Subject: Cordless cleaning robot for small pools

Hello,

We sell pool care goods to owners of small private pools. Many of them have no socket near the water and won't handle a hose, so we want a cordless robot that cleans the pool floor by itself. Please design one for 30,000 units a year.

It should clean a flat floor of up to 45 m² on one charge, with 90 minutes of running, in water up to 2 m deep. It has to find its own way back from the walls and cover the floor without a set-up routine. It should hold 4 litres of leaves and grit, and keep back fine sand down to 0.2 mm. The owner empties it by hand without tools.

The owner stands at the edge to take it out and must not have to enter the water. Whatever it is lifted by must hold 150 N. Dry, it should weigh no more than 3.5 kg. It goes on a shelf space of 500 by 460 mm, 350 mm high, with any loose items laid aside.

It lives in chlorinated water between 10 and 35 °C. Everything electrical must meet IP68 and stay at safe low voltage. It must stop by itself when it is out of the water, and recharge overnight, within 8 hours, from a separate charger. People will push and twist whatever moves on the outside, so allow for 20 N from a hand.

Our plant and its regular suppliers cover plastics and rubber moulding, sheet metal, machining, castings, extrusions, wire goods, textiles, coatings, electronics and final assembly.

Regards,
Product management, pool care

---

## What the pool asks

- **Energy.** I budget 18 W, so 90 minutes needs 27 Wh.
- **Lifting.** The shells hold an estimated 12 L of water as the robot leaves the pool: 118 N, plus 32 N for 3.3 kg of robot. That agrees with the 150 N asked.
- **Depth.** 2 m of water puts 0.2 bar on every seal.
- **Hands.** 20 N on any outside moving piece.

## One motor for suction, travel and turning

The pump has to move water anyway, so its outflow can push the robot. A head that swivels half a turn then reverses the travel.

| Choice | Taken | Alternative, and why it loses |
|---|---|---|
| Travel | Pump jet, free wheels | Two wheel motors at an assumed 3 W each: 24 W × 1.5 h = 36 Wh, which the pack holds only while new, and two more wet shaft seals |
| Reversal | Jet turns the head; a drag paddle releases it | A motorised swivel needs another sealed shaft and a wall sensor |
| Pack | Four 18650 cells of 2.5 Ah, 7.4 V × 5 Ah = 37 Wh | Two cells: 18.5 Wh / 18 W = 62 minutes |
| Impeller drive | 4:1 gear | Direct drive puts the impeller's estimated 0.033 N m on a motor rated at 0.010 |
| Swivel | Eight 10 mm balls | A plain journal loses nearly all the turning torque (below) |

## The water's way through

Water enters by two floor slots of about 110 × 16 mm, one behind the other and offset, so that together they span 210 mm. Rubber flaps keep the catch in. A mesh at the seam covers almost the whole plan, about 0.1 m². The impeller draws the water up through the hollow swivel and feeds a flat rear nozzle.

The motor's 10,800 rpm becomes 2,700 rpm, or 45 rev/s. The screw's pitch is 20.6 mm and its swept ring 1,900 mm², so it would move 106 L/min without slip. I expect 69 L/min, to be tested. That gives:

- 0.34 m/s in the 3,400 mm² of slots;
- 1.7 m/s in the nozzle's 680 mm²;
- thrust of 1.15 kg/s × 1.69 m/s = 1.9 N.

The motor gives 0.010 × 4 × 0.9 = 0.036 N m at the impeller, against the estimated 0.033 including the seal. The tooth force is only 0.036 / 0.024 = 1.5 N, or 7.5 N stalled, about 5 MPa at the tooth's root, so an acetal wheel will do.

## Turning at the wall with 0.02 N m

Three nozzle vanes stand 8° askew. The jet therefore always tries to turn the head, with 1.9 × sin 8° × 0.072 m = 0.019 N m. On a plain journal of 46 mm radius with friction 0.2, the thrust alone would take 1.9 × 0.2 × 0.046 = 0.017 N m. The balls therefore carry both weight and side thrust.

While the robot travels, drag lays a polypropylene paddle back by 40°. A lug on it then overlaps a deck peg by 4.6 mm in height, and the head is held. At a wall the drag ends and the paddle floats upright. The lug clears the peg by 0.8 mm, and the head turns to the second peg, 180° on. The holding force is only 0.019 / 0.114 = 0.17 N, so the 20 N hand load sizes the peg.

The rear wheel sits in a fork with three positions, −15, 0 and +15°, so the owner can curve the runs to suit the pool.

## Staying on three wheels

The jet leaves 177 mm above the floor. Pointing sideways it heels the robot with 1.9 × 0.177 = 0.34 N m. Two steel plates of 0.19 kg each lie just behind the wide front axle. I estimate a righting moment of 0.42 N m.

The roller hangs on arms that pivot on the front wheel pins, and its core floods so that it stays down. The brush ends 1.5 mm above the floor, so the wheels carry the weight.

## A dry bell around motor and cells

Motor, pack and board stand on a lid under one bell-shaped housing. The joint has a 2.5 mm cord in a 2.0 mm gap, squeezed by 20%. The shaft passes a double-lip seal.

The motor loses about 5 W. An aluminium strap leads it through two 60 × 24 mm pads to the wet wall. The 2.4 mm of ABS there costs most: 0.0024 / (0.18 × 0.00288) = 4.6 K/W, or 23 K. With pads and strap I expect about 30 K in all, to be tested.

## The lifting line

The robot is lifted by a rope with a floating handle. The rope's stopper bears on about 42 mm² of cowl, 3.6 MPa at 150 N. The load then passes through four cowl screws (38 N each), three retainer screws (50 N each), four ring screws and two side latches, which carry the lower shell's 120 N of water. At the handle it goes through the four welded pins of the spool disc, 38 N each, and the float's own weld. Through a 0.3 mm mesh, the two flapped drains in the floor would empty the shells in an estimated 15 s. Their 0.15 mm mesh takes longer.

A bought telescopic pole with a hook is supplied with the robot. The hook is bent from 6 mm stainless wire and bolted through the pole's end. Its 12 mm mouth takes the 4.5 mm rope, but the 38 mm spool disc can't slip through. The pole's sections lock with spring buttons, as a twist lock could slip under the load.

## Pieces at 30,000 a year

This volume pays for injection moulds with slides.

| Pieces | Material | Process and what it asks |
|---|---|---|
| Shells, shelves, cowl, head base, housing, lid, duct | ABS | Moulded; 3 mm shells, 2.2 mm cowl, draft, blended inside corners |
| Latches, pegs, wheels, fork, ring, cage, gear, paddle hub | Acetal | Moulded; low friction, wet or dry |
| Filter frame, impeller, retainer | PP-GF30 | Moulded; frame moulded onto its mesh |
| Gear plate | PA6-GF30 | Moulded, bearing seat then bored |
| Paddle, float, ball | PP | Moulded; float and ball welded from halves |
| Roller sleeve; port tab | TPE | Sleeve moulded over a PP tube between four slides |
| Flaps; meshes | EPDM; fabric | Die cut |
| Ballast | Mild steel | Stamped, zinc plated, powder coated |
| Heat spreader | Aluminium 1050 | Stamped and bent |
| Pump shaft | Stainless 316 | Turned, flats milled, seats ground |
| Wheel and contact pins | Stainless 316 | Headed |

## Bought parts, leads and switching

Bought are the 380-size motor, pack with protection board, 696 and 624 bearings, shaft seal, O-rings, vent patch, brush, balls and screws. Short plugged leads join pack and motor to the board. No wire crosses the swivel; the rope carries no current.

A knob on the cowl moves a slider behind it, whose magnet works a reed switch through the housing's wall. Two electrodes let the motor run only in water.

## Building and emptying it

The shaft, gear plate, pack and board go onto the lid. Leads are plugged in the open, then the bell closes over them. The impeller follows from below, then head base, cowl and cap. The head drops onto its balls in the upper shell and is retained from below. Wheels, flaps, drains and ballast go on the lower shell.

The owner opens two latches, lifts off the top and takes out the filter by two grips.

## Check against the brief

- **30,000 a year:** met: even at 2 minutes a shot, one mould makes 30,000 shells in 1,000 hours.
- **Turning back at walls, no set-up:** to be tested.
- **45 m²:** to be tested. At an assumed 8 m/min, 0.21 m × 8 × 90 = 151 m², about three passes.
- **90 minutes:** met, 37 / 18 = 123 minutes when new. At the full 18 W it falls short once the pack drops below 73% of its capacity. Cells of 2 Ah in the same size would give 29.6 Wh, and fall short below 91%.
- **4 L:** met. The plan of 0.12 m² × 71 mm is 8.5 L; walls, wells and sloping sides take roughly 2 L of it.
- **Sand to 0.2 mm:** not met yet. Filter and drain meshes have 0.15 mm openings, but during lifting sand can leave the bin by the 2 mm air vent over the rear wheel and the gap of up to 0.5 mm round the fork's stem. Before release the vent needs the same mesh, and the stem a closer guide. Openings of 0.3 mm in the drains would be faster, but would let the sand out during lifting. How much the finer mesh adds to the 15 s has to be timed.
- **Emptying without tools:** met, with two hand latches and two grips.
- **Lifting from the edge:** to be tested with the pole. With about 0.35 m of rope the handle floats some 0.7 m above the pool floor, so in 2 m of water it is 1.3 m down and needs the hook. The middle of a round 45 m² pool is 3.8 m from the edge. With the hand 1.2 m above the water the pole must reach √(3.8² + 2.5²) = 4.5 m, and it extends to 4.8 m. It brings the handle to the owner's hand from mid-pool too, where a longer rope would leave it out of reach.
- **150 N on the lifting line:** to be tested on the whole chain, with the hook and its pole. The load is already 150 N and a sudden pull can double it, so the chain must hold 300 N before anyone lifts with it.
- **3.5 kg:** not shown. The estimate of 3.3 kg is only 6% below, so the pieces' masses must be added up and the first robot weighed.
- **Shelf space:** met, 448 × 410 × 312 mm within 500 × 460 × 350, the float laid on the deck.
- **2 m and IP68:** to be tested.
- **Chlorinated water, 10 to 35 °C:** to be tested. The ballast depends on its coating. Chlorine also attacks acetal, so latches and swivel ring need a soak before their load test, and the steering spring must be of 316 stainless instead of 304.
- **Low voltage:** met, at most 8.4 V against the 30 V DC allowed in a pool's basin (IEC 60364-7-702). The charger must be isolated from the mains.
- **Stopping out of water:** to be tested.
- **Charging in 8 hours:** to be tested. At 1 A a pack of 4 Ah would take an estimated 5 to 6 hours, which makes up to 7.5 for the 5 Ah one.
- **20 N from a hand:** to be tested. The peg holds: a push at the paddle's outer edge puts 23 N on it, and 23 × 19 / 12.3 = 36 MPa stays below acetal's 60 or so; at the paddle's tip the push puts 20 × 138 / 17.2 = 160 N on each of its two stop lugs.

The tightest margins are heeling, where a full pack may raise 0.34 to 0.41 N m against 0.42, and motor torque, 0.033 of 0.036 N m. A full pack also raises the impeller's torque to about 0.040 N m, above the motor's rating, so before release the board must be made to limit the motor to 7.4 V; that keeps heeling at 0.34 too. The lug's 0.8 mm over the peg leaves little for tolerances; if they use it up, the peg must be shortened, at the cost of some of its 4.6 mm overlap. The drain screws hang 2.8 mm above the floor, which suits flat pools only. All four go to the tank first.

The model that follows leaves out the charger, the hook and its pole, which are loose items. I hold back its release until the changes named above are made, the drains and a full charge are timed and the lifting line, with hook and pole, has held 300 N.

design.py (build123d, millimetres) builds the pieces and their assembly, and ends with product, the parts list, where each made piece names the folder of its shop programs. Its other words: bodies: what moves as one, the first standing still; joins: how the copies of a body hold; joints: a tree, each at 0 in the pose drawn; after: joints that move first; holds_by: the pair that keeps a setting, or hand, or load; lifted: off the floor for this move; flexible: thin and springy; stops: copies that meet at the end of a range; couples: gears, screws, belts and cables; rolls: how it runs on the floor; springs: their two ends; cables: drawn only; order: each copy with the way it comes from, and how far; show: about six seconds of the product at work; comes_out: pulls right out; slack: loose by nature, but captive; along: threaded on before the wire is fixed; limbs: a latch, tab or flap that bends as part of its piece; carries: the load of its use; yearly: how many are made in a year; spec: the ratings, loads, sizes and flows of such a product; turn: leaves its place by turning; drives: what moves each axis; tools: tool points with their payload. Part 1 of 3:

FILE: design.py
"""Cordless pool floor cleaner with a swivelling jet head.

x runs through the latches, y along the travel with the roller at -y, z up from the floor.
Shells and head pieces are cut from common master forms and share their origin, the floor under the swivel.
An outline is a list of corners (x, y, radius), counter-clockwise.
"""

from functools import cache
from math import acos, cos, degrees, pi, radians, sin, sqrt, tan

from build123d import *


# ---- Moulding and screws
WALL = 3.0  # shells
SKIN = 2.2  # covers
SHELL_BLEND, BLEND, ROOT_BLEND = 1.5, 1.2, 0.8  # inside corners of the shells, of thinner walls, and at the roots of ribs and bosses
SHUT_OFF = 4  # degrees by which an opening's edge leans where steel shuts on steel in it
GATE_SINK = 0.9  # depth of a relief that stands clear of its neighbour's gate stub
PILOT, CLEAR, BOSS = 2.4, 3.3, 6.6  # for 2.9 tapping screws
BIG_PILOT, BIG_BOSS = 3.2, 8.4  # for 3.9 tapping screws

# ---- Body
SEAM_Z, SEAM_GAP, LIP_H = 80, 0.6, 3
RIM_T = 4.4  # both shells thicken toward the seam, where they clamp the filter
SIDE_X, END_Y = 205, 184
PLAN_HALF = [(52, -END_Y, 120), (84, -178, 25), (202, -88, 22), (SIDE_X, -62, 60), (SIDE_X, 29, 60), (201, 55, 22), (139, 111, 150), (90, 173, 22), (52, END_Y, 80)]
UPPER_DRAFT, LOWER_DRAFT = 5, 4
DECK_X = (0, 60, 115, 165, 220)
DECK_ROWS = {  # y: heights at DECK_X
    -195: (136, 134, 125, 113, 96),
    -145: (143, 140, 130, 119, 103),
    -95: (148, 145, 136, 124, 108),
    -45: (150, 148, 141, 130, 111),
    5: (152, 150, 145, 132, 112),
    55: (149, 147, 139, 127, 110),
    105: (145, 141, 132, 121, 105),
    155: (138, 133, 126, 116, 100),
    205: (127, 123, 117, 107, 93),
}
COLLAR_Z, COLLAR_R, DECK_BORE_R = 155, 77, 50
DECK_GATE_X = DECK_BORE_R + 12
TROUGH_Z = 139  # floor of the jet's way over the deck
VENTS = [(135, -83), (135, 50)]
FLOOR_Z = 9
BELLY = [(112, FLOOR_Z, 40), (160, 18, 60), (195, 34, 8), (209, 76, 0)]  # (x, z, radius)
SCOOP_Z = 43
BUMPER_HALF, BUMPER_Y, BUMPER_Z = 29, -192, 66

# ---- Latches and grip pockets
LATCH_Y, LATCH_HALF, LATCH_T = -16.5, 41, 2.5
RECESS_X, RECESS_HALF = 190, 41.7
PANEL_ROWS = [(123, 144.5, 37), (136, 131, 40), (184, 116.5, 47), (209, 83.5, 50)]  # x, floor height, half width
POCKET_Z = 93
LATCH_FACE = [(193.3, 29), (197.5, 35), (204.5, 59.5), (205, 89.5), (187.5, 111)]  # (x, z)
LATCH_TOP_Z = 107.5  # between its ears
HINGE_X, HINGE_Z, HINGE_PIN, HINGE_PIN_L, LUG_Y = 185, 24, 3, 12, 15.5
SKID_R = 4.6  # the hinge lugs stand proud of the knuckles, and take a knock first
CATCH_X, CATCH_L, CATCH_HALF, CATCH_H = 177, 5.5, 4, 2.6

# ---- Fin shelves
SHELF_ROOT_Y, SHELF_TIP_Y, SHELF_ROOT_HALF, SHELF_TIP_HALF, SHELF_TIP_Z = 128, 224, 66, 42, 147
WELL_Z, SHELF_SEAT_Z = 108, 126
SHELF_SCREWS = [(22, 142), (22, 168)]
SHELF_VENTS = [(4.6, -207), (4.6, -176)]  # beside the middle fin: they let the air out from under the shelf
FIN_PITCH, FIN_T = 39, 3.4
FIN = [(-222, 136, 0), (-132, 136, 0), (-142, 150, 20), (-152.5, 195.5, 3), (-197, 201, 26)]  # (y, z, radius)

# ---- Stop pegs
PEG_X, PEG_Y, PEG_BASE_Z, PEG_TOP_Z, PEG_SEAT_Z = 113.5, 0.7, 145.5, 164.5, 134
PEG_HALF = (7, 10)

# ---- Wheels, roller and steering
WHEEL_R, WHEEL_W, WHEEL_X, WHEEL_Y, AXLE_D = 21, 20, 94.5, -141, 5
HOUSE_X, HOUSE_Y, HOUSE_Z, HOUSE_DRAFT = 114.5, -168, 51, 0.7
WELL_X0, WELL_X1, WELL_BACK_Y, WELL_ROOF_Z = 77.5, 111.5, -116, 47
ROLLER_Y, ROLLER_R, ROLLER_HALF, ROLLER_CORE_R, ROLLER_FINS, ROLLER_TWIST = -191, 27, 73, 16, 8, 70
ROLLER_TUBE_R, ROLLER_TUBE_T, ROD_D, ROD_HALF = 14, 2, 6.35, 80.5
FLOOD_WINDOWS, FLOOD_R, FLOOD_W, FLOOD_SPAN = 4, 7.6, 4, 40  # in each bush: the core fills with water, so that the roller stays on the floor
CHEEK_T, WEB_Y, WEB_T, ROD_BOSS_X = 4.4, -182, 2.8, ROLLER_HALF + 2.4
STEER_Y, STEER_WELL_R, STEER_ROOF_Z, STEER_STEP, STEER_LIFT = 130, 31, 50, 15, 3
STEM_D, STEM_TOP_Z, FORK_HALF, FORK_TOP_Z, STEER_VENT_Y = 8, 72, 14, 46.5, STEER_Y - 20

# ---- Floor of the bin
INTAKES = [(-50, -55, 0), (50, 40, 180)]  # x, y and turn
INTAKE_HALF, INTAKE_Z, FLAP_T, STRIP_T = (55, 8), 21, 1.5, 2.5
FLAP_SCREWS = [(x, -18) for x in (-45, 0, 45)]
DRAINS = [(60, -52, 0), (-60, 40, 180)]
DRAIN_HALF, DRAIN_BAR, DRAIN_WINDOWS, DRAIN_BOSS_H = (38, 15), 3, 4, 8
DRAIN_FLAP_SCREWS, DRAIN_FRAME_SCREWS = [(-24, -22), (24, -22)], [(-24, 24), (24, 24)]
BALLASTS, BALLAST_SIZE, BALLAST_PITCH = [(35, -118), (-35, -118)], (62, 52, 7.94), 36
BALLAST_CORNER, BALLAST_HOLE, BALLAST_Z = 8, 9, FLOOR_Z + WALL
BRUSH_Y, BRUSH_SCREW_X, BRUSH_BACK, BRUSH_CLEAR = -8, 98, 3.5, 1.5  # the bristles stay clear of the floor, so the wheels carry it
FILTER_Z, FILTER_T, MESH_T = SEAM_Z + LIP_H, 1.5, 0.3
FILTER_BARS_X, FILTER_BARS_Y = (-110, -37, 37, 110), (-95, -10, 75)
FILTER_RIB_Z, FILTER_GRIP_Z = 9.5, 28  # over its underside

# ---- Swivel
RING_R, RING_TOP_Z, RING_FOOT_Z = 72, 166.5, 150
JOURNAL_R, THROAT_R, SWIVEL_PLAY = 46, 26, 0.8
TRACK_BALL_D, TRACK_BALLS, TRACK_PLAY = 10, 8, 0.3  # the head rolls on these, under its weight and the jet's thrust: a sliding face would stall it
RACE_R, RACE_TOP_Z = JOURNAL_R + TRACK_BALL_D + TRACK_PLAY, 163.7
TRACK_R = (JOURNAL_R + RACE_R) / 2
RING_SCREW_R, RETAINER_SCREW_R, RETAINER_Z, RETAINER_T = 67.2, 36, 149.5, 2.8

# ---- Head
HEAD_R, BASE_Z, BASE_FLOOR_Z, BASE_RIM_Z, HEAD_SEAM_Z, FLANGE_Z = 78.5, 167.5, 170, 178.6, 179, 189
COWL_ROWS = [  # z, nose y, half widths at the nose, the cheek and the waist, tail y, half width at the tail
    (179, -87, 31, 64, 62, 47, 45),
    (186, -86, 30, 61, 56, 46, 44),
    (192, -85.5, 28, 52, 51.5, 45.5, 43.5),
    (200, -85, 24, 45.5, 49, 44.5, 42.5),
    (214, -83.5, 20, 41, 47, 43, 41),
    (236, -81, 18, 37.5, 44, 40, 39),
    (268, -75, 17, 32, 39, 38, 36.5),
    (307, -67.5, 15, 25.5, 33, 34.5, 33),
]
CROWN_ROWS = [(255, -72, 11.5, 27, 34, 35, 31), (310, -63.5, 9, 17.5, 24.5, 27.5, 27)]
SHOULDER = [(-90, 257), (-25, 290), (50, 304)]  # (y, z)
HOOD_ROWS = [(183, 38.5, 73), (238, 35, 56), (278, 30, 35)]  # z, half width, tail y
TOP_Z, TOP_SLOPE = 303, 0.15
CAP_Z, CAP_SLOPE = 308.6, 0.135
CAP_HALF = [(15.2, -44, 5), (22.5, -14, 100), (27, 27.5, 2), (11, 27.5, 2), (10.5, 23, 1.5)]
CAP_SCREWS = [(10.5, -33), (19, 21.5)]
CORD_Y, CORD_D, STOPPER_D, STOPPER_L = -14, 4.5, 9, 8
FLANGE_VENTS = [(56, -26), (50, 49)]
CROWN_VENT_Y, CROWN_VENT_L, CROWN_VENT_H, CROWN_VENT_DROP = -32, 12, 4.5, 3.6  # in the crown's right wall, close under the roof
COWL_SCREWS = [(64, -14), (55.5, 35)]
POST_FOOT_Z = BASE_FLOOR_Z - 0.8  # the posts of cowl and lid stand in seats of the base
CHIN_HALF, CHIN_Z, CHIN_NOTCH_X = [(20, -91, 4), (24.5, -87, 0), (31, -87, 4), (55, -54, 0)], 174.6, 13
LAMP_Z, LAMP_D = 261, 3.5
SWITCH_AT, SWITCH_SKEW, SWITCH_LEAN, SWITCH_TRAVEL = (33.6, -24, 275), 8.6, 9, 14  # the slider at "on", on the cowl's right wall

# ---- Dry housing and pump
LID_Z, LID_T, JOINT_Z, ROOF_Z, DRY_T = 186, 2.5, 190.5, 286, 2.4
DRY_FOOT = [(11, -66, 5), (27, -42, 7), (31, -2, 60), (31, 32, 8)]
DRY_TOP = [(6.5, -63.5, 4), (18.3, -42, 7), (22.3, -2, 60), (23.5, 27.5, 7)]  # the side walls are flat beside the motor
DRY_SCREWS = [(20.5, -63.5), (36.3, -14), (33.3, 34.3)]
LID_POSTS = [(-35, 10), (35, 10), (0, -36)]
SEAL_CORD, SEAL_OUT = 2.5, 0.8
PLATE_Z, PLATE_T, PLATE_SCREWS = 201, 3, [(13, -46), (22.5, 21)]
DOWELS, DOWEL_D, DOWEL_L, DOWEL_Z = [(18.5, -23)], 3, 8, PLATE_Z - 5.2
DOWEL_PRESS_D, DOWEL_SLIP_D, DOWEL_DRILL, DOWEL_DEPTH = 2.98, 3.02, 2.8, 5.5  # reamed in the set-ups in which the bearings' seats are bored, so that these line up
MODULE, PINION_TEETH, GEAR_TEETH, GEAR_Z, GEAR_W = 0.6, 20, 80, 192, 6
MOTOR_Y = -MODULE * (PINION_TEETH + GEAR_TEETH) / 2
MOTOR_D, MOTOR_L, MOTOR_SHAFT, MOTOR_HOLES, MOTOR_PILOT = 27.7, 38, 2.3, 17, 10  # RS-380 face
SHAFT_D, SHAFT_FLAT, SHAFT_END_Z, SHAFT_TOP_Z = 6, 2.6, 151.5, 206
PROP_D, PROP_FLAT, THREAD_D, THREAD_PITCH = 4, 1.6, 3, 0.5  # the impeller's seat and its thread pass the seal without touching it
BEARING_Z, LIP_SEAL_Z, PROP_Z, PROP_TOP_Z = 185, 177, 157.5, 169.5
LOWER_BEARING_D, UPPER_BEARING_D, BEARING_W, SEAT_GRIP = 15, 13, 5, 0.04  # 696 and 624
PACK_Y, PACK_Z, PACK_HALF, PACK_L, SHIELD_Z = 6, 208.5, 18.7, 71, 248
BOARD_Z, BOARD_T = LAMP_Z + 10, 1.6  # its underside; the LED hangs 10 below it
BOARD_HALF = [(4.8, -60.3, 1), (15.8, -41.5, 3), (18.5, -14, 2)]
SOCKET_Y, PIN_D, PIN_FOOT_Z = -56.5, 2, BOARD_Z + BOARD_T + 5
CHARGE_PINS, ELECTRODES = [(3.4, SOCKET_Y)], [(12.5, -38)]
BREATHER_Y, BREATHER_D = -30, 5
LAMP_Y, REED_AT = -51.8, (11, -21.5)  # the reed lies a little ahead of the magnet's axis, well out of its field at "off"
PLUG_Y, PLUG_PITCH, PACK_PLUG_X, MOTOR_PLUG_X = -44.6, 3.96, -5.6, 6.3  # JST VH: three poles for the pack, two in a shroud for the motor
PLUG_Z, PLUG_END_Z = BOARD_Z - 11.15, BOARD_Z - 16.5
NOZZLE_Y, VANE_ANGLE, VANE_PITCH = 72, 8, 13  # about 0.02 N m on the head: half a turn in 1.5 s, slow enough for the paddle to catch

# ---- Paddle
PADDLE_TILT, PADDLE_T = 40, 2.4
HUB_X, HUB_D, HUB_L, BARREL_D, BARREL_END, LUG_END = 80, 22.6, 7, 20, 107, 120
STUB_D, STUB_TAPER, STUB_END, SLEEVE_D, SLEEVE_FLATS = 11.2, 2.5, 98, 16, 14.4
STOP_R, STOP_L, STOP_SPAN = (7.6, 9.6), 4, 70  # two lugs in two slots end the paddle's swing
BARB_Z, BARB_L, BARB_H, PADDLE_RIBS = 91, 3, 0.6, (88.5, 96.5, 104.5)
BLADE = [(80.5, 11.8, 0), (HUB_X + HUB_L + 0.3, 11.8, 0), (HUB_X + HUB_L + 0.3, 8.5, 0), (BARREL_END - 1, 8.5, 0), (BARREL_END - 1, 2, 0), (LUG_END - 0.1, 2, 0),
         (120.5, 12, 0), (131, 126, 40), (64, 138, 12), (57.5, 52, 5), (78.5, 45, 5)]  # (along the axis, up, radius)

# ---- Ball and float on the cord
BALL_R, BALL_AT = 15, (0, 126, 346)
FLOAT_AT, FLOAT_TILT, FLOAT_TURN = (1.5, 283, 366), 14, 23
FLOAT_R, GRIP_T, DOME_R, DOME_Z, SPOOL_Z, SPOOL_R, SPOOL_T, SPOOL_POST_R = 55, 3, 16, -7, -29.5, 19, 2.6, 9


# ================================================================ outlines and drafted forms
def symmetric(half):
    """The whole outline from its right half."""
    return list(half) + [(-x, y, r) for x, y, r in reversed(half)]


def pairs(places):
    return [(side * x, y) for x, y in places for side in (1, -1)]


def around(radius, count, first=0):
    return [(radius * cos(radians(first + 360 * k / count)), radius * sin(radians(first + 360 * k / count))) for k in range(count)]


def rect(x0, x1, y0, y1, r=0):
    return [(x0, y0, r), (x1, y0, r), (x1, y1, r), (x0, y1, r)]


def turns(corners):
    """Each corner with its radius, the way in and the way out."""
    points = [Vector(x, y) for x, y, _ in corners]
    for k, point in enumerate(points):
        yield point, corners[k][2], (point - points[k - 1]).normalized(), (points[(k + 1) % len(points)] - point).normalized()


def inward(corners, by):
    """The outline moved inward, with its radii following."""
    moved = []
    for point, r, a, b in turns(corners):
        point += Vector(-a.Y - b.Y, a.X + b.X) * (by / (1 + a.dot(b)))
        moved.append((point.X, point.Y, r and max(r - by if a.cross(b).Z > 0 else r + by, 0.3)))
    return moved


def rim(corners, z=0):
    """The outline as a wire at height z."""
    bends, lift = [], Vector(0, 0, z)
    for point, r, a, b in turns(corners):
        half = acos(a.dot(b)) / 2
        middle = point + (b - a).normalized() * (r / cos(half) - r)
        bends.append((point - a * r * tan(half) + lift, middle + lift, point + b * r * tan(half) + lift, r))
    edges = []
    for (start, middle, end, r), following in zip(bends, bends[1:] + bends[:1]):
        if r:
            edges.append(Edge.make_three_point_arc(start, middle, end))
        edges.append(Edge.make_line(end, following[0]))
    return Wire(edges)


def lofted(*levels, smooth=False):
    """A solid through (outline, z) levels."""
    return Solid.make_loft([rim(corners, z) for corners, z in levels], ruled=not smooth)


def block(corners, z0, z1, draft=1.0, true_at=None):
    """A prism that narrows by its draft from z0 toward z1. The outline is true at z0, or at true_at."""
    true_at, lean = z0 if true_at is None else true_at, tan(radians(draft)) * (1 if z1 > z0 else -1)
    if not draft:
        return Solid.extrude(Face(rim(corners, z0)), (0, 0, z1 - z0))
    return lofted(*((inward(corners, (z - true_at) * lean), z) for z in (z0, z1)))


def either_way(corners, z0, z1, split, draft=0.5):
    """A prism that narrows both ways from its parting."""
    lean = tan(radians(draft))
    return lofted((inward(corners, (split - z0) * lean), z0), (corners, split), (inward(corners, (z1 - split) * lean), z1))


def post(x, y, z0, z1, d, draft=0.5):
    """A round boss or hole of diameter d at z0, which narrows by its draft toward z1."""
    foot = Plane((x, y, z0), x_dir=(1, 0, 0), z_dir=(0, 0, 1 if z1 > z0 else -1))
    if not draft:
        return Solid.make_cylinder(d / 2, abs(z1 - z0), foot)
    return Solid.make_cone(d / 2, d / 2 - abs(z1 - z0) * tan(radians(draft)), abs(z1 - z0), foot)


def turned(profile, angle=360):
    """A solid of revolution about z from an outline of (radius, z, corner radius)."""
    return Solid.revolve(Plane.XZ * Face(rim(profile)), angle, Axis.Z)


def along_x(solid):
    """Lays a form drawn in (y, z) along x."""
    return solid.moved(Location(Plane.YZ))


def along_y(profile, y0, y1):
    """A prism along y from an outline in (x, z)."""
    return block(profile, -y1, -y0, 0).moved(Location(Plane.XZ))


def under(z, slope, reach=300):
    """All that lies under a plane which has height z at y = 0 and rises with y."""
    return along_x(block([(-reach, 0, 0), (reach, 0, 0), (reach, z + slope * reach, 0), (-reach, z - slope * reach, 0)], -reach, reach, 0))


def both_sides(*solids):
    return [*solids, *(s.mirror(Plane.YZ) for s in solids)]


def both_ends(*solids):
    return [*solids, *(s.rotate(Axis.Z, 180) for s in solids)]


def at_latches(*solids):
    return both_sides(*(s.moved(Pos(0, LATCH_Y)) for s in solids))


def creases(shape, inside=True, least=25):
    """The edges along which two faces meet in an inside corner, or in an outside one, that turns by more than so many degrees."""
    seen, found = {}, ShapeList()
    for face in shape.faces():
        for edge in face.edges():
            normal = face.normal_at(edge @ 0.5)
            other = seen.setdefault(edge, normal)
            if normal.get_angle(other) > least and (normal.cross(edge % 0.5).dot(other) > 0) == inside:
                found.append(edge)
    return found


def level(edges, z):
    """Those that lie flat at this height."""
    return ShapeList(e for e in edges if all(abs((e @ t).Z - z) < 0.01 for t in (0, 0.5, 1)))


# ================================================================ shells
PLAN = symmetric(PLAN_HALF)
SEAM = symmetric([*PLAN_HALF[:3], (SIDE_X, LATCH_Y - RECESS_HALF, 1), (RECESS_X, LATCH_Y - RECESS_HALF, 1),
                  (RECESS_X, LATCH_Y + RECESS_HALF, 1), (SIDE_X, LATCH_Y + RECESS_HALF, 1), *PLAN_HALF[5:]])


def deck(inset):
    """The crowned deck, solid down to the floor."""
    sections = []
    for y, heights in DECK_ROWS.items():
        right = [(x, y, z - 1.04 * inset) for x, z in zip(DECK_X, heights)]
        crown = [(-x, y, z) for x, _, z in right[:0:-1]] + right
        sections.append(Wire([Edge.make_spline([Vector(p) for p in crown], parameters=[p[0] for p in crown]), *Wire.make_polygon([crown[-1], (DECK_X[-1], y, 0), (-DECK_X[-1], y, 0), crown[0]], close=False).edges()]))
    return Solid.make_loft(sections)


def well_slopes(inset):
    return block(inward(symmetric([(57, -210, 0), (37, -120, 0)]), -1.32 * inset), WELL_Z - inset, 150, -41, WELL_Z)


def shelf_well(inset):
    """The V-sided well in which the front fin shelf sits."""
    well = (well_slopes(inset) & block(rect(-120, 120, -230, -SHELF_ROOT_Y + inset), 100, 151, -1, TROUGH_Z)).solid()
    return well if inset else well.fillet(ROOT_BLEND, [e for e in well.edges() if e.center().Y > -END_Y and e.center().Z < TROUGH_Z])


def grip_panel(inset):
    """The shallow panel round a grip pocket, which falls away toward the latch."""
    floor = inward([*((x, z, 0) for x, z, _ in PANEL_ROWS), (240, 190, 0)], -inset)
    sections = []
    for (x, z, _), (_, _, half) in zip(floor, PANEL_ROWS):
        half, flare = half + 0.45 * inset, 1.1 * (160 - z)
        sections.append(Wire.make_polygon([(x, -half, z), (x, half, z), (x, half + flare, 160), (x, -half - flare, 160)]))
    return Solid.make_loft(sections, ruled=True)


def grip_pocket(inset):
    def outline(back_x, back_half, half):
        return inward([(back_x, -back_half, 9), (178, -half, 12), (220, -half, 0), (220, half, 0), (178, half, 12), (back_x, back_half, 9)], -inset)

    pocket = lofted((outline(161, 28, RECESS_HALF + 0.5), POCKET_Z - inset), (outline(152, 36, RECESS_HALF + 1.4), 140))
    return pocket if inset else pocket.fillet(ROOT_BLEND, [e for e in level(pocket.edges(), POCKET_Z) if e.center().X < SIDE_X])


def latch_recess(inset, z0, z1):
    return block(rect(RECESS_X - inset, 230, -RECESS_HALF - inset, RECESS_HALF + inset, 1 + inset), z0, z1, -1.5, SEAM_Z)


@cache
def upper_form(inset):
    """The upper shell as one solid, or the room inside it."""
    foot = SEAM_Z - (1 if inset else 0)
    with BuildPart() as form:
        add(block(inward(PLAN, inset), foot, 160, UPPER_DRAFT, SEAM_Z))
        add(deck(inset), mode=Mode.INTERSECT)
        fillet(form.faces().sort_by(Axis.Z)[-1].edges(), 4.5 - inset)
        trough = block(symmetric([(84, -215, 0), (44, -55, 0)]), TROUGH_Z - inset, COLLAR_Z, -62, TROUGH_Z - 1.13 * inset)
        add(both_ends(trough, shelf_well(inset)), mode=Mode.SUBTRACT)
        add(turned([(0, 128, 0), (112 - 1.9 * inset, 128, 0), (COLLAR_R + 0.5 - inset, 149.5 - 0.6 * inset, 2 + inset),
                    (COLLAR_R - 1.5 - inset, COLLAR_Z - inset, 1.5), (0, COLLAR_Z - inset, 0)]) - Solid.make_box(300, 300, 134 - inset, Plane((-150, -150, 0))))
        add(at_latches(grip_panel(inset), grip_pocket(inset), latch_recess(inset, foot - 1, POCKET_Z + 1 - inset)), mode=Mode.SUBTRACT)
        (back_x, _, _), (front_x, front_z, _) = PANEL_ROWS[1:3]
        if inset:  # blends round the shelf wells, behind the grip pockets and along their panels
            def corners(least):
                return [(e, abs(e.center().X), e.center().Y) for e in creases(form.part, False, least) if e.center().Z > POCKET_Z]

            fillet([e for e, x, y in corners(40) if abs(y) > SHELF_ROOT_Y - 2 * WALL and x < PEG_X], BLEND)
            fillet([e for e, x, y in corners(40) if abs(y - LATCH_Y) < RECESS_HALF + 5.5 and back_x < x < front_x], BLEND)
            fillet([e for e, x, y in corners(25) if abs(y - LATCH_Y) > RECESS_HALF + 5.5 and x > PANEL_ROWS[0][0]], 1)
        else:  # blends round each grip pocket's rim, and at the back of its panel
            edges = [e for e in form.edges() if abs(e.center().Y - LATCH_Y) < RECESS_HALF + 0.9 and e.bounding_box().min.Z > front_z - 0.1]
            fillet([e for e in edges if back_x + 1 < abs(e.center().X) < front_x - 0.1], 2)
            fillet([e for e in form.edges() if abs(abs(e.center().X) - back_x) < 0.01 and abs(e.center().Y - LATCH_Y) < 1], 10)
    return form.part


def peg_socket(grown):
    return rect(PEG_X - PEG_HALF[0] - grown, PEG_X + PEG_HALF[0] + grown, PEG_Y - PEG_HALF[1] - grown, PEG_Y + PEG_HALF[1] + grown, 1 + max(grown, 0))


SHELF_POSTS = [(x, end * y) for x, y in pairs(SHELF_SCREWS) for end in (1, -1)]
RING_SCREWS = around(RING_SCREW_R, 4, 18)


def upper_holes():
    """The swivel's bore and the screw holes."""
    return [post(0, 0, COLLAR_Z - WALL, COLLAR_Z, 2 * DECK_BORE_R, 0),
            *(post(x, y, COLLAR_Z - WALL, COLLAR_Z, CLEAR, 0) for x, y in RING_SCREWS), *(post(x, y, SHELF_SEAT_Z - 2.5, SHELF_SEAT_Z, CLEAR, 0) for x, y in SHELF_POSTS),
            *both_ends(post(PEG_X, PEG_Y, PEG_SEAT_Z - 2.5, PEG_SEAT_Z, CLEAR, 0))]


def deck_vents():
    return [post(x, y, 125, 145, 3.5, 0) for x, y in pairs(VENTS)]


def make_upper_shell():
    catch = [(CATCH_X, POCKET_Z - 1, 0), (CATCH_X + CATCH_L, POCKET_Z - 1, 0), (CATCH_X + CATCH_L, POCKET_Z, 0),
             (CATCH_X + 1.8, POCKET_Z + CATCH_H, 0), (CATCH_X + 1.2, POCKET_Z + CATCH_H, 0), (CATCH_X, POCKET_Z, 0)]
    with BuildPart() as shell:
        add(upper_form(0))
        # posts that hold the filter's bars down against the suction
        plates = [rect(-4, 4, -0.6, 0.6), rect(-0.6, 0.6, -4, 4)]
        props = [block(plate, FILTER_Z + FILTER_RIB_Z + 0.3, 160, -0.55).moved(Pos(x, y)) for plate in plates for x in FILTER_BARS_X for y in FILTER_BARS_Y[::2]]
        room = (upper_form(WALL) & block(inward(SEAM, RIM_T), SEAM_Z - 2, 160, 0.6, FILTER_Z)).solid()
        add(room.fillet(ROOT_BLEND, level(creases(room, inside=False), POCKET_Z - WALL)).cut(*props), mode=Mode.SUBTRACT)
        # posts for the fin shelves, sockets for the stop pegs and a catch for each latch's tongue
        add([*(post(x, y, WELL_Z - 1, SHELF_SEAT_Z, 14, 2) for x, y in SHELF_POSTS), *both_ends(block(peg_socket(2.2), 143.9, PEG_SEAT_Z - 2.5)),
             *at_latches(along_y(catch, -CATCH_HALF, CATCH_HALF))])
        fillet(level(creases(shell.part, least=60), WELL_Z), BLEND)
        hollow = post(0, 0, WELL_Z - WALL - 1, SHELF_SEAT_Z - 2.5, 9, 2)
        hollow = hollow.fillet(ROOT_BLEND, level(hollow.edges(), SHELF_SEAT_Z - 2.5))
        add([*(hollow.moved(Pos(x, y)) for x, y in SHELF_POSTS), *both_ends(block(peg_socket(0.1), PEG_SEAT_Z, 150, -1)),
             block(inward(SEAM, 1.3), SEAM_Z - 1, FILTER_Z + FILTER_T, UPPER_DRAFT, SEAM_Z)], mode=Mode.SUBTRACT)  # the last is the rebate for lip and filter
        add(upper_holes() + deck_vents(), mode=Mode.SUBTRACT)
        # a lead-in for the ring's hub, and in each socket a relief for the stub of the peg's gate
        relief = block(rect(PEG_X - PEG_HALF[0] - GATE_SINK, PEG_X, PEG_Y - 2.5, PEG_Y + 2.5, 0.3), PEG_BASE_Z - 2.5, 150, -1)
        add([post(0, 0, COLLAR_Z, COLLAR_Z - 1, 2 * DECK_BORE_R + 1.4, 45), *both_ends(relief)], mode=Mode.SUBTRACT)
    return shell.part


def wheel_house():
    """The corner of the front wheel's house, which stands out of the cut corner of the body."""
    corner = block(rect(80, HOUSE_X, HOUSE_Y, -135, 4.5), SEAM_Z - SEAM_GAP, FLOOR_Z, HOUSE_DRAFT, FLOOR_Z)
    chin = Plane((0, HOUSE_Y + 12, FLOOR_Z), z_dir=(0, 1, 0.9))
    house = corner.split(house_roof(), Keep.BOTTOM).split(chin, Keep.TOP)
    roof = house.faces().filter_by(house_roof())[0]
    return house.fillet(2, [e for e in roof.edges() if e.center().Z < SEAM_Z - 1])


def house_roof():
    """The plane from the seam of the cut corner down to the wheel house."""
    a, b = (Vector(x, y, SEAM_Z - 2) for x, y, _ in PLAN_HALF[1:3])
    return Plane(a, z_dir=(Vector(HOUSE_X, HOUSE_Y, HOUSE_Z) - a).cross(b - a))


def wheel_well(inset):
    well = block(rect(WELL_X0 - inset, WELL_X1 + inset, -210, WELL_BACK_Y + inset, 2 + inset), 0, WELL_ROOF_Z + inset, 0.5, WELL_ROOF_Z)
    return well if inset else well.fillet(ROOT_BLEND, level(well.edges(), WELL_ROOF_Z))


def wheel_scoop(inset):
    """The hollow behind a wheel house."""
    scoop = lofted(*((rect(HOUSE_X - inset + (z - FLOOR_Z) * tan(radians(HOUSE_DRAFT)), 230, -200, y + inset), z) for y, z in ((-84, 0), (-103, SCOOP_Z + inset))))
    return scoop.fillet(SHELL_BLEND + inset, [e for e in scoop.edges() if e.center().Z > 1 and e.center().X < 229 and e.center().Y > -199])


def roller_arch(inset):
    arch = [(-230, -10, 0), (ROLLER_Y + 33, -10, 0), (ROLLER_Y + 31, 2 * ROLLER_R + 2.5, 25), (-230, 2 * ROLLER_R + 6, 0)]
    return along_x(block(inward(arch, -inset), -WELL_X0 - 1 - inset, WELL_X0 + 1 + inset, 0))


def steering_well(inset):
    well = post(0, STEER_Y, 0, STEER_ROOF_Z + inset, 2 * (STEER_WELL_R + inset), 1)
    return well.fillet(SHELL_BLEND + inset, level(well.edges(), STEER_ROOF_Z + inset))


def lower_hull(inset):
    """Side walls, belly and tail of the lower shell as one solid, or the room inside them."""
    tail = [(-220, -10, 0), (150, -10, 0), (150, 5, 0), (190, 45, 0), (190, 110, 0), (-220, 110, 0)]
    with BuildPart() as hull:
        add(block(inward(PLAN, inset), FILTER_Z + (1 if inset else 0), 0, LOWER_DRAFT, SEAM_Z))
        add(along_y(inward(symmetric([*BELLY, (215, 100, 0)]), inset), -200, 200), mode=Mode.INTERSECT)
        add(along_x(block(inward(tail, inset), -220, 220, 0)), mode=Mode.INTERSECT)
    return hull.part


def bin_room():
    """The room inside the lower shell. Each blend runs over those before it, and so is smaller.."""
    recess = block(rect(RECESS_X - RIM_T, 230, -RECESS_HALF - RIM_T, RECESS_HALF + RIM_T, 1 + RIM_T), FILTER_Z + 2, 20, -0.6, FILTER_Z)
    with BuildPart() as room:
        add(lower_hull(WALL))
        fillet(level(room.edges(), FLOOR_Z + WALL).sort_by(Axis.Y)[-1], 4)
        fillet([e for e in creases(room.part, inside=False) if e.center().Z < SEAM_Z], 2.4)
        add(block(inward(PLAN, RIM_T), FILTER_Z + 2, 0, 0.6, FILTER_Z), mode=Mode.INTERSECT)
        for hollows, radius in ((both_sides(wheel_scoop(WALL)), 2), ([steering_well(WALL), *at_latches(recess)], SHELL_BLEND), ([roller_arch(WALL)], BLEND), (both_sides(wheel_well(WALL)), 1)):
            add(hollows, mode=Mode.SUBTRACT)
            fillet([e for e in creases(room.part, inside=False) if e.center().Z < SEAM_Z], radius)
    return room.part


INTAKE_PLACES, DRAIN_PLACES = ([Pos(x, y) * Rot(Z=turn) for x, y, turn in places] for places in (INTAKES, DRAINS))
BALLAST_SCREWS = [(x + side * BALLAST_PITCH / 2, y) for x, y in BALLASTS for side in (1, -1)]
BRUSH_SCREWS = pairs([(BRUSH_SCREW_X, BRUSH_Y)])
INTAKE = rect(-INTAKE_HALF[0], INTAKE_HALF[0], -INTAKE_HALF[1], INTAKE_HALF[1], 4)
BALLAST_TOP_Z = BALLAST_Z + BALLAST_SIZE[2]


def drain_windows(z0, z1):
    """A row of windows, whose bars carry the mesh and the flap."""
    pitch = (2 * DRAIN_HALF[0] + DRAIN_BAR) / DRAIN_WINDOWS
    window = rect(-DRAIN_HALF[0], pitch - DRAIN_BAR - DRAIN_HALF[0], -DRAIN_HALF[1], DRAIN_HALF[1], 2)
    return [block(window, z0, z1).moved(Pos(k * pitch, 0)) for k in range(DRAIN_WINDOWS)]


def make_lower_shell(drilled=True):
    inside = FLOOR_Z + WALL
    with BuildPart() as shell:
        add(lower_hull(0))
        add([roller_arch(0), *both_sides(wheel_scoop(0))], mode=Mode.SUBTRACT)
        add(both_sides(wheel_house()))
        add([*both_sides(wheel_well(0)), *at_latches(latch_recess(0, FILTER_Z + 1, 20)), steering_well(0)], mode=Mode.SUBTRACT)
        add(bin_room(), mode=Mode.SUBTRACT)
        # the corner of each wheel house is cored from below
        lining = block(rect(92, HOUSE_X - 0.6, -175, -135), WELL_ROOF_Z + 1, 75) & block(inward(PLAN, 1), SEAM_Z, 40, LOWER_DRAFT)
        add(both_sides(lining - block(inward(PLAN, 5.2), SEAM_Z, 40, LOWER_DRAFT)))
        core = block(rect(94, WELL_X1 - 0.05, HOUSE_Y + WALL - 0.6, -140), WELL_ROOF_Z - 1, 72.8, 0.6).split(house_roof().offset(-2.2), Keep.BOTTOM)
        add(both_sides(core - block(inward(PLAN, 3.2), SEAM_Z, 40, LOWER_DRAFT)), mode=Mode.SUBTRACT)
        # lip, with the seam outside it
        step = Solid.make_box(500, 500, 10, Plane((-250, -250, SEAM_Z - SEAM_GAP)))
        add(step - block(inward(SEAM, 1.55), SEAM_Z - 2, SEAM_Z + 12, UPPER_DRAFT, SEAM_Z), mode=Mode.SUBTRACT)
        # bumper on the front wall
        add(block(rect(-BUMPER_HALF, BUMPER_HALF, BUMPER_Y, -END_Y + 1.2, 1), SEAM_Z - SEAM_GAP, BUMPER_Z))
        with GridLocations(18.5, 0, 3, 1):
            add(block(rect(-8.3, 8.3, BUMPER_Y + 2.2, -END_Y - 0.3, 0.8), SEAM_Z, BUMPER_Z + 2.2), mode=Mode.SUBTRACT)
        # intakes with the seats of their flaps
        for place in INTAKE_PLACES:
            add(block(inward(INTAKE, -2.4), inside - 1, INTAKE_Z).moved(place))
            add(block(INTAKE, FLOOR_Z - 1, INTAKE_Z + 1).moved(place), mode=Mode.SUBTRACT)
            add([block(rect(-54, 54, -19.2, -16.8), inside - 1, INTAKE_Z, 0.5).moved(place)])
            add([post(x, y, inside - 1, INTAKE_Z, BOSS).moved(place) for x, y in FLAP_SCREWS])
        fillet(level(creases(shell.part), inside), ROOT_BLEND)
        add([post(x, y, INTAKE_Z, inside, PILOT).moved(place) for place in INTAKE_PLACES for x, y in FLAP_SCREWS], mode=Mode.SUBTRACT)
        # drains, through which the bin empties as it is lifted out
        holes = [*drain_windows(FLOOR_Z, inside), *(post(x, y, FLOOR_Z, inside, CLEAR, 0) for x, y in DRAIN_FLAP_SCREWS + DRAIN_FRAME_SCREWS)]
        add([hole.moved(place) for place in DRAIN_PLACES for hole in holes], mode=Mode.SUBTRACT)
        # bosses for ballast and brush
        add([post(x, y, inside - 1, BALLAST_TOP_Z - 0.2, BIG_BOSS + 0.2) for x, y in BALLAST_SCREWS] + [post(x, y, inside - 1, 18.5, BOSS) for x, y in BRUSH_SCREWS])
        add([post(x, y, BALLAST_TOP_Z, inside - 1.2, BIG_PILOT) for x, y in BALLAST_SCREWS] + [post(x, y, FLOOR_Z, 16.5, PILOT) for x, y in BRUSH_SCREWS], mode=Mode.SUBTRACT)
        # steering: guide of the stem, an air vent, two index ribs and two end stops
        add(post(0, STEER_Y, STEER_ROOF_Z + 1, STEM_TOP_Z - STEER_LIFT, 12.8))
        add([post(0, STEER_Y, STEER_ROOF_Z - 1, STEM_TOP_Z, STEM_D + 0.9), post(0, STEER_VENT_Y, STEER_ROOF_Z, STEER_ROOF_Z + WALL, 2, 0)], mode=Mode.SUBTRACT)
        for steps, low in ((-1.5, 43), (-0.5, 47.5), (0.5, 47.5), (1.5, 43)):
            add(block(rect(-1.3, 1.3, 24, STEER_WELL_R), STEER_ROOF_Z + 1, low).moved(Pos(0, STEER_Y) * Rot(Z=steps * STEER_STEP)))
        # hinge lugs of the latches, which run out up the wall
        lug = [(HINGE_X - 22, 21, 0), (HINGE_X - 20, HINGE_Z - SKID_R - 0.3, 0), (HINGE_X + SKID_R, HINGE_Z - SKID_R, SKID_R),
               (RECESS_X + 0.2, SEAM_Z - SEAM_GAP, 0), (RECESS_X - 1, SEAM_Z - SEAM_GAP, 0), (HINGE_X + 2.5, 32.5, 0)]
        add(at_latches(*(along_y(lug, y - 3, y + 3) & block(rect(160, 200, y - 1.8, y + 1.8), SEAM_Z, 15, 0.7, 33) for y in (-LUG_Y, LUG_Y))))
        if drilled:
            add(at_latches(hinge_bore(HINGE_PIN + 0.2, -25, 25)), mode=Mode.SUBTRACT)
        add(both_sides(along_x(post(WHEEL_Y, WHEEL_R, 70, 120, AXLE_D + 0.2, 0))), mode=Mode.SUBTRACT)
    return shell.part


def shelf_underside(lip, foot_z):
    """What lies under the shelf's skirt: the well's slopes, and the rise toward the tip."""
    slopes = block(rect(-90, 90, -END_Y - 10, -SHELF_ROOT_Y + 4), 100, 145, SHUT_OFF) - well_slopes(0).moved(Pos(0, 0, 0.3))
    rise = [(-260, WELL_Z, 0), (-END_Y + 1, WELL_Z, 0), (-END_Y + 1 - (foot_z - WELL_Z) * tan(radians(SHUT_OFF)), foot_z, 0),
            (-END_Y - 14, (foot_z + 3 * (SHELF_TIP_Z - lip)) / 4 if lip > 10 else foot_z + 6, 8), (-SHELF_TIP_Y + 3, SHELF_TIP_Z - lip, 0), (-260, SHELF_TIP_Z - lip, 0)]
    return [slopes, along_x(block(rise, -100, 100, 0))]


SHELF = symmetric([(SHELF_TIP_HALF, -SHELF_TIP_Y, 3), (SHELF_ROOT_HALF - 3.5, -SHELF_ROOT_Y - 1.1, 1)])
SHELF_SLOPE = -(SHELF_TIP_Z - TROUGH_Z) / (SHELF_TIP_Y - SHELF_ROOT_Y)
SHELF_LEVEL = TROUGH_Z + SHELF_SLOPE * SHELF_ROOT_Y


def fin_shelf(lip, foot_z):
    with BuildPart() as shelf:
        add(block(SHELF, WELL_Z + 0.3, 150, 0.7, TROUGH_Z))
        add(under(SHELF_LEVEL, SHELF_SLOPE), mode=Mode.INTERSECT)
        fillet(shelf.faces().sort_by(Axis.Z)[-1].edges(), 0.9)
        room = block([(x, y, 1.5) for x, y, _ in inward(SHELF, 2.5)], 100, 150, 0.7, TROUGH_Z) & under(SHELF_LEVEL - 2.5, SHELF_SLOPE)
        cross_wall = block(rect(-70, 70, -END_Y + 2.4, -END_Y + 4.2), 99, 150, -0.5)
        add([half.fillet(BLEND, [e for e in creases(half, inside=False) if e.center().Z > WELL_Z]) for half in (room - cross_wall).solids()], mode=Mode.SUBTRACT)
        add(shelf_underside(lip, foot_z), mode=Mode.SUBTRACT)
        fin = along_x(block(FIN, -3, 3, 0)) & block(rect(-FIN_T / 2, FIN_T / 2, -240, -120), 130, 205, 0.7, TROUGH_Z)
        flanks = fin.faces().sort_by(Axis.X)
        fin = fin.fillet(0.8, [e for e in flanks[0].edges() + flanks[-1].edges() if e.center().Z > FIN[0][1] + 1]) - under(SHELF_LEVEL - 1, SHELF_SLOPE)
        add([fin.moved(Pos(x, 0)) for x in (-FIN_PITCH, 0, FIN_PITCH)])
        # screw bosses
        add([post(x, -y, SHELF_LEVEL - SHELF_SLOPE * y - 1.5, SHELF_SEAT_Z, BOSS) for x, y in pairs(SHELF_SCREWS)])
        fillet([e for e in creases(shelf.part, least=40) if e.center().Z > SHELF_SEAT_Z + 8 and abs(e.center().X) < FIN_PITCH + FIN_T], 1)  # roots of fins and bosses
        add([post(x, -y, SHELF_SEAT_Z, SHELF_LEVEL - SHELF_SLOPE * y - 2.5, PILOT) for x, y in pairs(SHELF_SCREWS)], mode=Mode.SUBTRACT)
        add([post(x, y, TROUGH_Z, SHELF_TIP_Z, 2.5) for x, y in SHELF_VENTS], mode=Mode.SUBTRACT)
    return shelf.part


FRONT_GRIP, REAR_GRIP = (16, 111), (4, 127)  # depth of the lip, and height at which the skirt leaves the wall


def make_front_fin_shelf():
    return fin_shelf(*FRONT_GRIP)


def make_rear_fin_shelf():
    return fin_shelf(*REAR_GRIP)


def make_stop_peg():
    """Origin: middle of its seat in the deck."""
    base, top = PEG_BASE_Z - PEG_SEAT_Z, PEG_TOP_Z - PEG_SEAT_Z
    plate = rect(-PEG_HALF[0], PEG_HALF[0], -PEG_HALF[1], PEG_HALF[1], 1)
    with BuildPart() as peg:
        add(block(plate, base, 0))
        add(block(inward(plate, 1.8), 0, base - 2), mode=Mode.SUBTRACT)
        add(post(0, 0, base - 1, 0, 6))
        add(post(0, 0, 0, base - 2, PILOT), mode=Mode.SUBTRACT)
        add(block(rect(-5, 6.8, -1.25, 1.25, 0.5), base - 1, top, 0.5, top))
        gussets = [(-8.5, base - 1, 0), (8.5, base - 1, 0), (8.5, base + 0.5, 0), (3.2, base + 3.5, 6), (0.9, base + 13, 0), (-0.9, base + 13, 0), (-3.2, base + 3.5, 6), (-8.5, base + 0.5, 0)]
        add(along_x(block(gussets, -1, 3, 0)) & block(rect(0, 2, -12, 12), base - 2, top, 0.7))
    return peg.part


# ================================================================ latches
LATCH_BACK = [(178, 108.5), (178.5, 100), (RECESS_X + 1, 97), (RECESS_X + 1, 34)]
TONGUE_Z, TONGUE_T, TONGUE_HALF, TONGUE_ROOT_X = POCKET_Z + 0.2, 1.7, 8, 196


LATCH_SCOOP = [(203, 62.6, 0), (203, 64.4, 0), (195, 67, 7), (194.6, 78, 0), (202, 78.2, 0), (202, 79.8, 0), (192.6, 80, 0), (193, 65, 9)]
KNUCKLE_Y, KNUCKLE_HALF, KNUCKLE_SLANT = LUG_Y + 5.8, 3.5, 31


def latch_window(x0):
    return along_x(block(rect(-29, 29, 64.5, 82.5, 3), x0, 210, -SHUT_OFF, 203))


def tongue_eye(z1):
    return block(rect(CATCH_X + 0.15, CATCH_X + CATCH_L + 0.5, -CATCH_HALF - 0.5, CATCH_HALF + 0.5), TONGUE_Z - 0.5, z1, 0)


def hinge_bore(d, y0, y1):
    return post(0, 0, -y1, -y0, d, 0).moved(Pos(HINGE_X, 0, HINGE_Z) * Rot(X=90))


def make_latch():
    """Drawn at the right-hand side, with y from its own middle."""
    face = [(x, z, r) for (x, z), r in zip(LATCH_FACE, (0, 3, 3, 3, 2))]
    with BuildPart() as latch:
        add(along_y([*face, *((x, z, 0) for x, z in LATCH_BACK)], -50, 50))
        add(along_x(block(rect(-LATCH_HALF, LATCH_HALF, 0, 130), 170, 210, 1, RECESS_X)), mode=Mode.INTERSECT)
        hollow = inward([(189.1, 23, 0), *face[1:-1], (177.5, 123.3, 0), (160, 123.3, 0), (160, 23, 0)], LATCH_T)
        add(along_y(hollow, -50, 50) & along_x(block(rect(-LATCH_HALF + 2, LATCH_HALF - 2, 0, 130), 160, 210, 1, RECESS_X)), mode=Mode.SUBTRACT)
        add(along_x(block(rect(-LATCH_HALF + 2, LATCH_HALF - 2, LATCH_TOP_Z, 130), 160, 210, 1, RECESS_X)), mode=Mode.SUBTRACT)
        # window in a sunk frame; behind it a finger scoop with a bar and a rib
        add([along_x(block(rect(-34.5, 34.5, 60.5, 85.5, 3), 203.8, 210, -3)), latch_window(198)], mode=Mode.SUBTRACT)
        rib = along_y([(193.8, 79, 0), (194, 66, 8), (201, 64, 0), (201.5, 79, 0)], -2, 2) & along_x(block(rect(-1, 1, 50, 90), 193, 203))
        add([along_y(LATCH_SCOOP, -30, 30) & along_x(block(rect(-25.5, 25.5, 50, 90), 190, 206)), rib])
        # two hooks that carry the lower shell, and between them a tongue that clicks over the catch
        for y in (-24, 24):
            gusset = along_y([(186, TONGUE_Z + 2, 0), (199, TONGUE_Z + 2, 0), (190.5, 105, 0)], y - 2, y + 2) & along_x(block(rect(y - 1, y + 1, 80, 120), 200, 180, 0.7))
            hook = along_x(block(rect(y - 11, y + 11, TONGUE_Z, TONGUE_Z + 2.8), 199.2, 182, 0.5))
            add([hook.split(Plane((185, 0, TONGUE_Z), z_dir=(1, 0, 3))), gusset])  # its tip is a ramp, which draws the shells together
        add(along_x(block(rect(-TONGUE_HALF, TONGUE_HALF, TONGUE_Z, TONGUE_Z + TONGUE_T), 199.2, CATCH_X - 2.8, 0.5)))
        # knuckles
        knuckle = [(HINGE_X - 3.3, HINGE_Z - 3.3, 3.2), (HINGE_X + 2.6, HINGE_Z - 3.3, 4), (196, 33.5, 0), (194, 34.5, 0), (HINGE_X + 3.4, HINGE_Z + 4.9, 0), (HINGE_X - 3.3, HINGE_Z + 2.9, 2.8)]
        for y in (-KNUCKLE_Y, KNUCKLE_Y):
            add(along_y(knuckle, y - 5, y + 5) & either_way(rect(-20, 25, y - KNUCKLE_HALF, y + KNUCKLE_HALF), -10, 10, 0, 2).moved(Pos(HINGE_X, 0, HINGE_Z) * Rot(Y=-KNUCKLE_SLANT)))
            web = along_y([(RECESS_X + 0.8, 29, 0), (196, 34, 0), (202.7, 59, 0), (198, 59, 0), (RECESS_X + 0.8, 40, 0)], y - 3, y + 3)
            add(web & along_x(block(rect(y - 1.9, y + 1.9, 20, 70), 204, 185, 1)))
        add([tongue_eye(98), hinge_bore(HINGE_PIN, -26, 26)], mode=Mode.SUBTRACT)
    return latch.part

# ================================================================ wheels and roller
BRACKET_SPLIT_Z = ROLLER_R
CHEEK_TAIL = [(-131, 9, 9), (-124, 25.5, 4), (-124, 28.5, 8), (-126, 45.5, 3)]
OUTER_CHEEK = [(-162, 9.5, 40), *CHEEK_TAIL, (-168, 45.4, 20), (-205.5, 48, 16), (-208.5, 28.5, 8), (-208.5, 25.5, 8), (-205.5, 7.5, 14)]
INNER_CHEEK = [(-162, 10.5, 40), *CHEEK_TAIL, (-168, 44.5, 20), (-204, 45.5, 15), (-207, 28.5, 8), (-207, 25.5, 8), (-204, 7.5, 14)]


def cheek(profile, x0):
    plate = along_x(block(profile, x0, x0 + CHEEK_T, 0))
    plate = plate.fillet(1.3, plate.faces().sort_by(Axis.X)[0].edges() + plate.faces().sort_by(Axis.X)[-1].edges())
    return plate & either_way(rect(x0 + 0.02, x0 + CHEEK_T - 0.02, -220, -110), 0, 60, BRACKET_SPLIT_Z)


def bracket_outer_cuts():
    """The sunk panel and the blind eye of the outer cheek, and the bore for the wheel's pin."""
    panel = [(-160, 12, 0), (-160, 26, 0), (-201, 43, 5), (-204.5, 28, 12), (-201, 12.5, 9)]
    return [along_x(block(panel, WELL_X1 - 1.5, WELL_X1 + 1, -5)), along_x(post(ROLLER_Y - 1, ROLLER_R, WELL_X1, WELL_X1 - 3.4, 10, 10)),
            along_x(post(WHEEL_Y, WHEEL_R, WELL_X1, WELL_X0, AXLE_D + 0.35, 0))]


def rod_seat(x0):
    return along_x(post(ROLLER_Y, ROLLER_R, x0, ROD_HALF, ROD_D + 0.1, 0))


def make_right_bracket():
    inner_x, outer_x = WELL_X0 + 0.4, WELL_X1 - 0.4 - CHEEK_T
    with BuildPart() as bracket:
        add([cheek(INNER_CHEEK, inner_x), cheek(OUTER_CHEEK, outer_x)])
        gap, front, back = (outer_x - inner_x - CHEEK_T) / 2, WEB_Y - 4.5, WEB_Y + WEB_T + 4.5
        web = symmetric([(gap - 0.2, WEB_Y, 2.6), (gap + 0.4, front, 0), (gap + 2, front, 0), (gap + 2, back, 0), (gap + 0.4, back, 0), (gap - 0.2, WEB_Y + WEB_T, 2.6)])
        add(either_way(web, 10.9, 43.2, BRACKET_SPLIT_Z, 0.9).moved(Pos(outer_x - gap, 0)))
        add(bracket_outer_cuts(), mode=Mode.SUBTRACT)
        # seat of the roller's rod, which the wheel wells keep shut in between the two brackets
        add(along_x(post(ROLLER_Y, ROLLER_R, inner_x + 1, ROD_BOSS_X, 11.5, 2)))
        add(rod_seat(ROLLER_HALF), mode=Mode.SUBTRACT)
    return bracket.part


def make_left_bracket():
    with BuildPart() as bracket:
        add(mirror(make_right_bracket(), Plane.YZ, mode=Mode.PRIVATE))
    return bracket.part


HUB_HALF = 11.7


def make_wheel():
    """Axis z.."""
    half, bore = WHEEL_W / 2, AXLE_D / 2 + 0.12
    side = [(bore + 0.11, HUB_HALF, 0), (4.8, HUB_HALF, 0), (5.1, 1.2, 1), (WHEEL_R - 2.8, 1.2, 1), (WHEEL_R - 2.5, half, 0), (WHEEL_R - 0.2, half, 1)]
    with BuildPart() as wheel:
        with BuildSketch(Plane.XZ):
            add(Face(rim([(r, -z, c) for r, z, c in side] + [(WHEEL_R, 0, 0)] + side[::-1] + [(bore, 0, 0)])))
        revolve(axis=Axis.Z)
        with PolarLocations(0, 6):
            add(either_way(rect(4, WHEEL_R - 2, -0.9, 0.9), -half + 2, half - 2, 0))
    return wheel.part


PIN_HEAD_D, PIN_HEAD_H = 8, 1.6
CLIP_D, CLIP_T = 4, 0.7  # DIN 6799 clips of the wheel pins and of the pump shaft
FRONT_GRIP_L, REAR_GRIP_L = HOUSE_X + 0.3 - (WELL_X0 - WALL - 0.5), 2 * FORK_HALF + 2.4


def wheel_pin_profile(grip, grooved=True):
    r, head, end, groove = AXLE_D / 2, PIN_HEAD_D / 2, -grip - 3, -grip - CLIP_T - 0.05
    return [(0, end), (r - 0.4, end), (r, end + 0.5), *([(r, groove), (CLIP_D / 2, groove), (CLIP_D / 2, -grip), (r, -grip)] if grooved else []),
            (r, 0), (head, 0), (head, PIN_HEAD_H - 0.3), (head - 0.3, PIN_HEAD_H), (0, PIN_HEAD_H)]


def wheel_pin(grip):
    """Origin: under the head."""
    with BuildPart() as pin:
        with BuildSketch(Plane.XZ):
            Polygon(*wheel_pin_profile(grip), align=None)
        revolve(axis=Axis.Z)
    return pin.part


CAP_SEAT = 1.0  # plastic under the pin's head


def make_front_wheel_pin():
    return wheel_pin(FRONT_GRIP_L + CAP_SEAT)


def make_rear_wheel_pin():
    return wheel_pin(REAR_GRIP_L)


def make_hub_cap():
    """Moulded over the head of its pin; origin as the pin's."""
    with BuildPart() as cap:
        add(turned([(0, -CAP_SEAT, 0), (11, -CAP_SEAT, 0), (10.7, PIN_HEAD_H + 1, 1.2), (0, PIN_HEAD_H + 1.2, 0)]))
        add(make_front_wheel_pin(), mode=Mode.SUBTRACT)
    return cap.part


def make_steering_fork():
    """Origin on the floor under its stem.."""
    leg = [(-7, WHEEL_R - 7, 6), (7, WHEEL_R - 7, 6), (14, 45, 0), (-14, 45, 0)]
    with BuildPart() as fork:
        add(block(rect(-FORK_HALF - 1.2, FORK_HALF + 1.2, -14.5, 14.5, 2), FORK_TOP_Z, FORK_TOP_Z - 3))
        add(both_sides(along_x(block(leg, 5, 20, 0)) & block(rect(HUB_HALF + 0.2, FORK_HALF + 1.1, -20, 20), 45, 10, 0.5)))
        add(either_way(rect(-1.6, 1.6, 12, 28), FORK_TOP_Z - 3, FORK_TOP_Z + 3, FORK_TOP_Z, 1))  # index tooth
        add(block([(-5, 13, 0), (5, 13, 0), (1.2, 23, 0), (-1.2, 23, 0)], FORK_TOP_Z, FORK_TOP_Z - 2.9))
        add([post(0, 0, 46, STEER_ROOF_Z, 12), post(0, 0, STEER_ROOF_Z - 1, STEM_TOP_Z, STEM_D + 0.4)])
        add([post(0, 0, STEM_TOP_Z, 59, BIG_PILOT), post(0, 0, 43, 57, 5.2, 3)], mode=Mode.SUBTRACT)
        add(along_x(post(0, WHEEL_R, -20, 20, AXLE_D + 0.2, 0)), mode=Mode.SUBTRACT)
    return fork.part


SPRING_D, SPRING_WIRE, SPRING_L, SPRING_FREE = 15, 1, STEM_TOP_Z - STEER_ROOF_Z - WALL, 26


def tube(outer, inner, length):
    with BuildPart() as ring:
        with BuildSketch():
            Circle(outer / 2)
            Circle(inner / 2, mode=Mode.SUBTRACT)
        extrude(amount=length)
    return ring.part


def make_steering_spring():
    return tube(SPRING_D, SPRING_D - 2 * SPRING_WIRE, SPRING_L)


def make_roller_sleeve():
    """Axis z: a soft sleeve with twisted fins."""
    root, steps = ROLLER_CORE_R - 0.8, 7
    fin = Wire.make_polygon([(root, -1.1), (ROLLER_R, -0.55), (ROLLER_R, 0.55), (root, 1.1)])
    levels = [k / (steps - 1) - 0.5 for k in range(steps)]
    blade = Solid.make_loft([fin.moved(Pos(0, 0, 2 * (ROLLER_HALF + 1) * t) * Rot(Z=ROLLER_TWIST * t)) for t in levels])
    for end in (1, -1):
        out = Vector(1, 0).rotate(Axis.Z, end * ROLLER_TWIST / 2)
        blade = blade.split(Plane(out * ROLLER_CORE_R + Vector(0, 0, end * (ROLLER_HALF - 0.7)), z_dir=out * 0.2 + Vector(0, 0, end)), Keep.BOTTOM)
    with BuildPart() as sleeve:
        Cylinder(ROLLER_CORE_R, 2 * ROLLER_HALF)
        with PolarLocations(0, ROLLER_FINS):
            add(blade)
        Cylinder(ROLLER_TUBE_R, 2 * ROLLER_HALF, mode=Mode.SUBTRACT)
    return sleeve.part


def make_roller_core():
    with BuildPart() as core:
        Cylinder(ROLLER_TUBE_R, 2 * ROLLER_HALF)
        Cylinder(ROLLER_TUBE_R - ROLLER_TUBE_T, 2 * ROLLER_HALF, mode=Mode.SUBTRACT)
    return core.part


def make_roller_bush():
    """Origin: on the end of the core; the spigot points to -z."""
    seat, bore = ROLLER_TUBE_R - ROLLER_TUBE_T, ROD_D / 2 + 0.15
    with BuildPart() as bush:
        with BuildSketch(Plane.XZ):
            Polygon((bore + 0.1, -8), (bore + 1.9, -8), (bore + 2, 0), (seat - 2, 0), (seat - 1.8, -8), (seat - 0.5, -8), (seat - 0.08, -7.2), (seat, 0),
                    (ROLLER_CORE_R - 1, 0), (ROLLER_CORE_R - 1.2, 2), (bore, 2), align=None)
        revolve(axis=Axis.Z)
        with BuildSketch(Plane.XY.offset(2)):
            with PolarLocations(0, FLOOD_WINDOWS, 180 / FLOOD_WINDOWS):
                SlotArc(Edge.make_circle(FLOOD_R, start_angle=-FLOOD_SPAN / 2, end_angle=FLOOD_SPAN / 2), FLOOD_W)
        extrude(amount=-2, taper=1, mode=Mode.SUBTRACT)
    return bush.part


def make_roller_rod():
    with BuildPart() as rod:
        Cylinder(ROD_D / 2, 2 * ROD_HALF - 0.6)
    return rod.part


# ================================================================ inside the bin
FLAP, DRAIN_FLAP, DRAIN_MESH = rect(-59, 59, -25, 13, 4), rect(-42, 42, -28, 19.5, 4), rect(-43, 43, -28, 30, 4)


def cut_sheet(outline, holes, thickness):
    with BuildPart() as sheet:
        with BuildSketch():
            add(Face(rim(outline)))
            with Locations(*holes):
                Circle(CLEAR / 2, mode=Mode.SUBTRACT)
        extrude(amount=thickness)
    return sheet.part
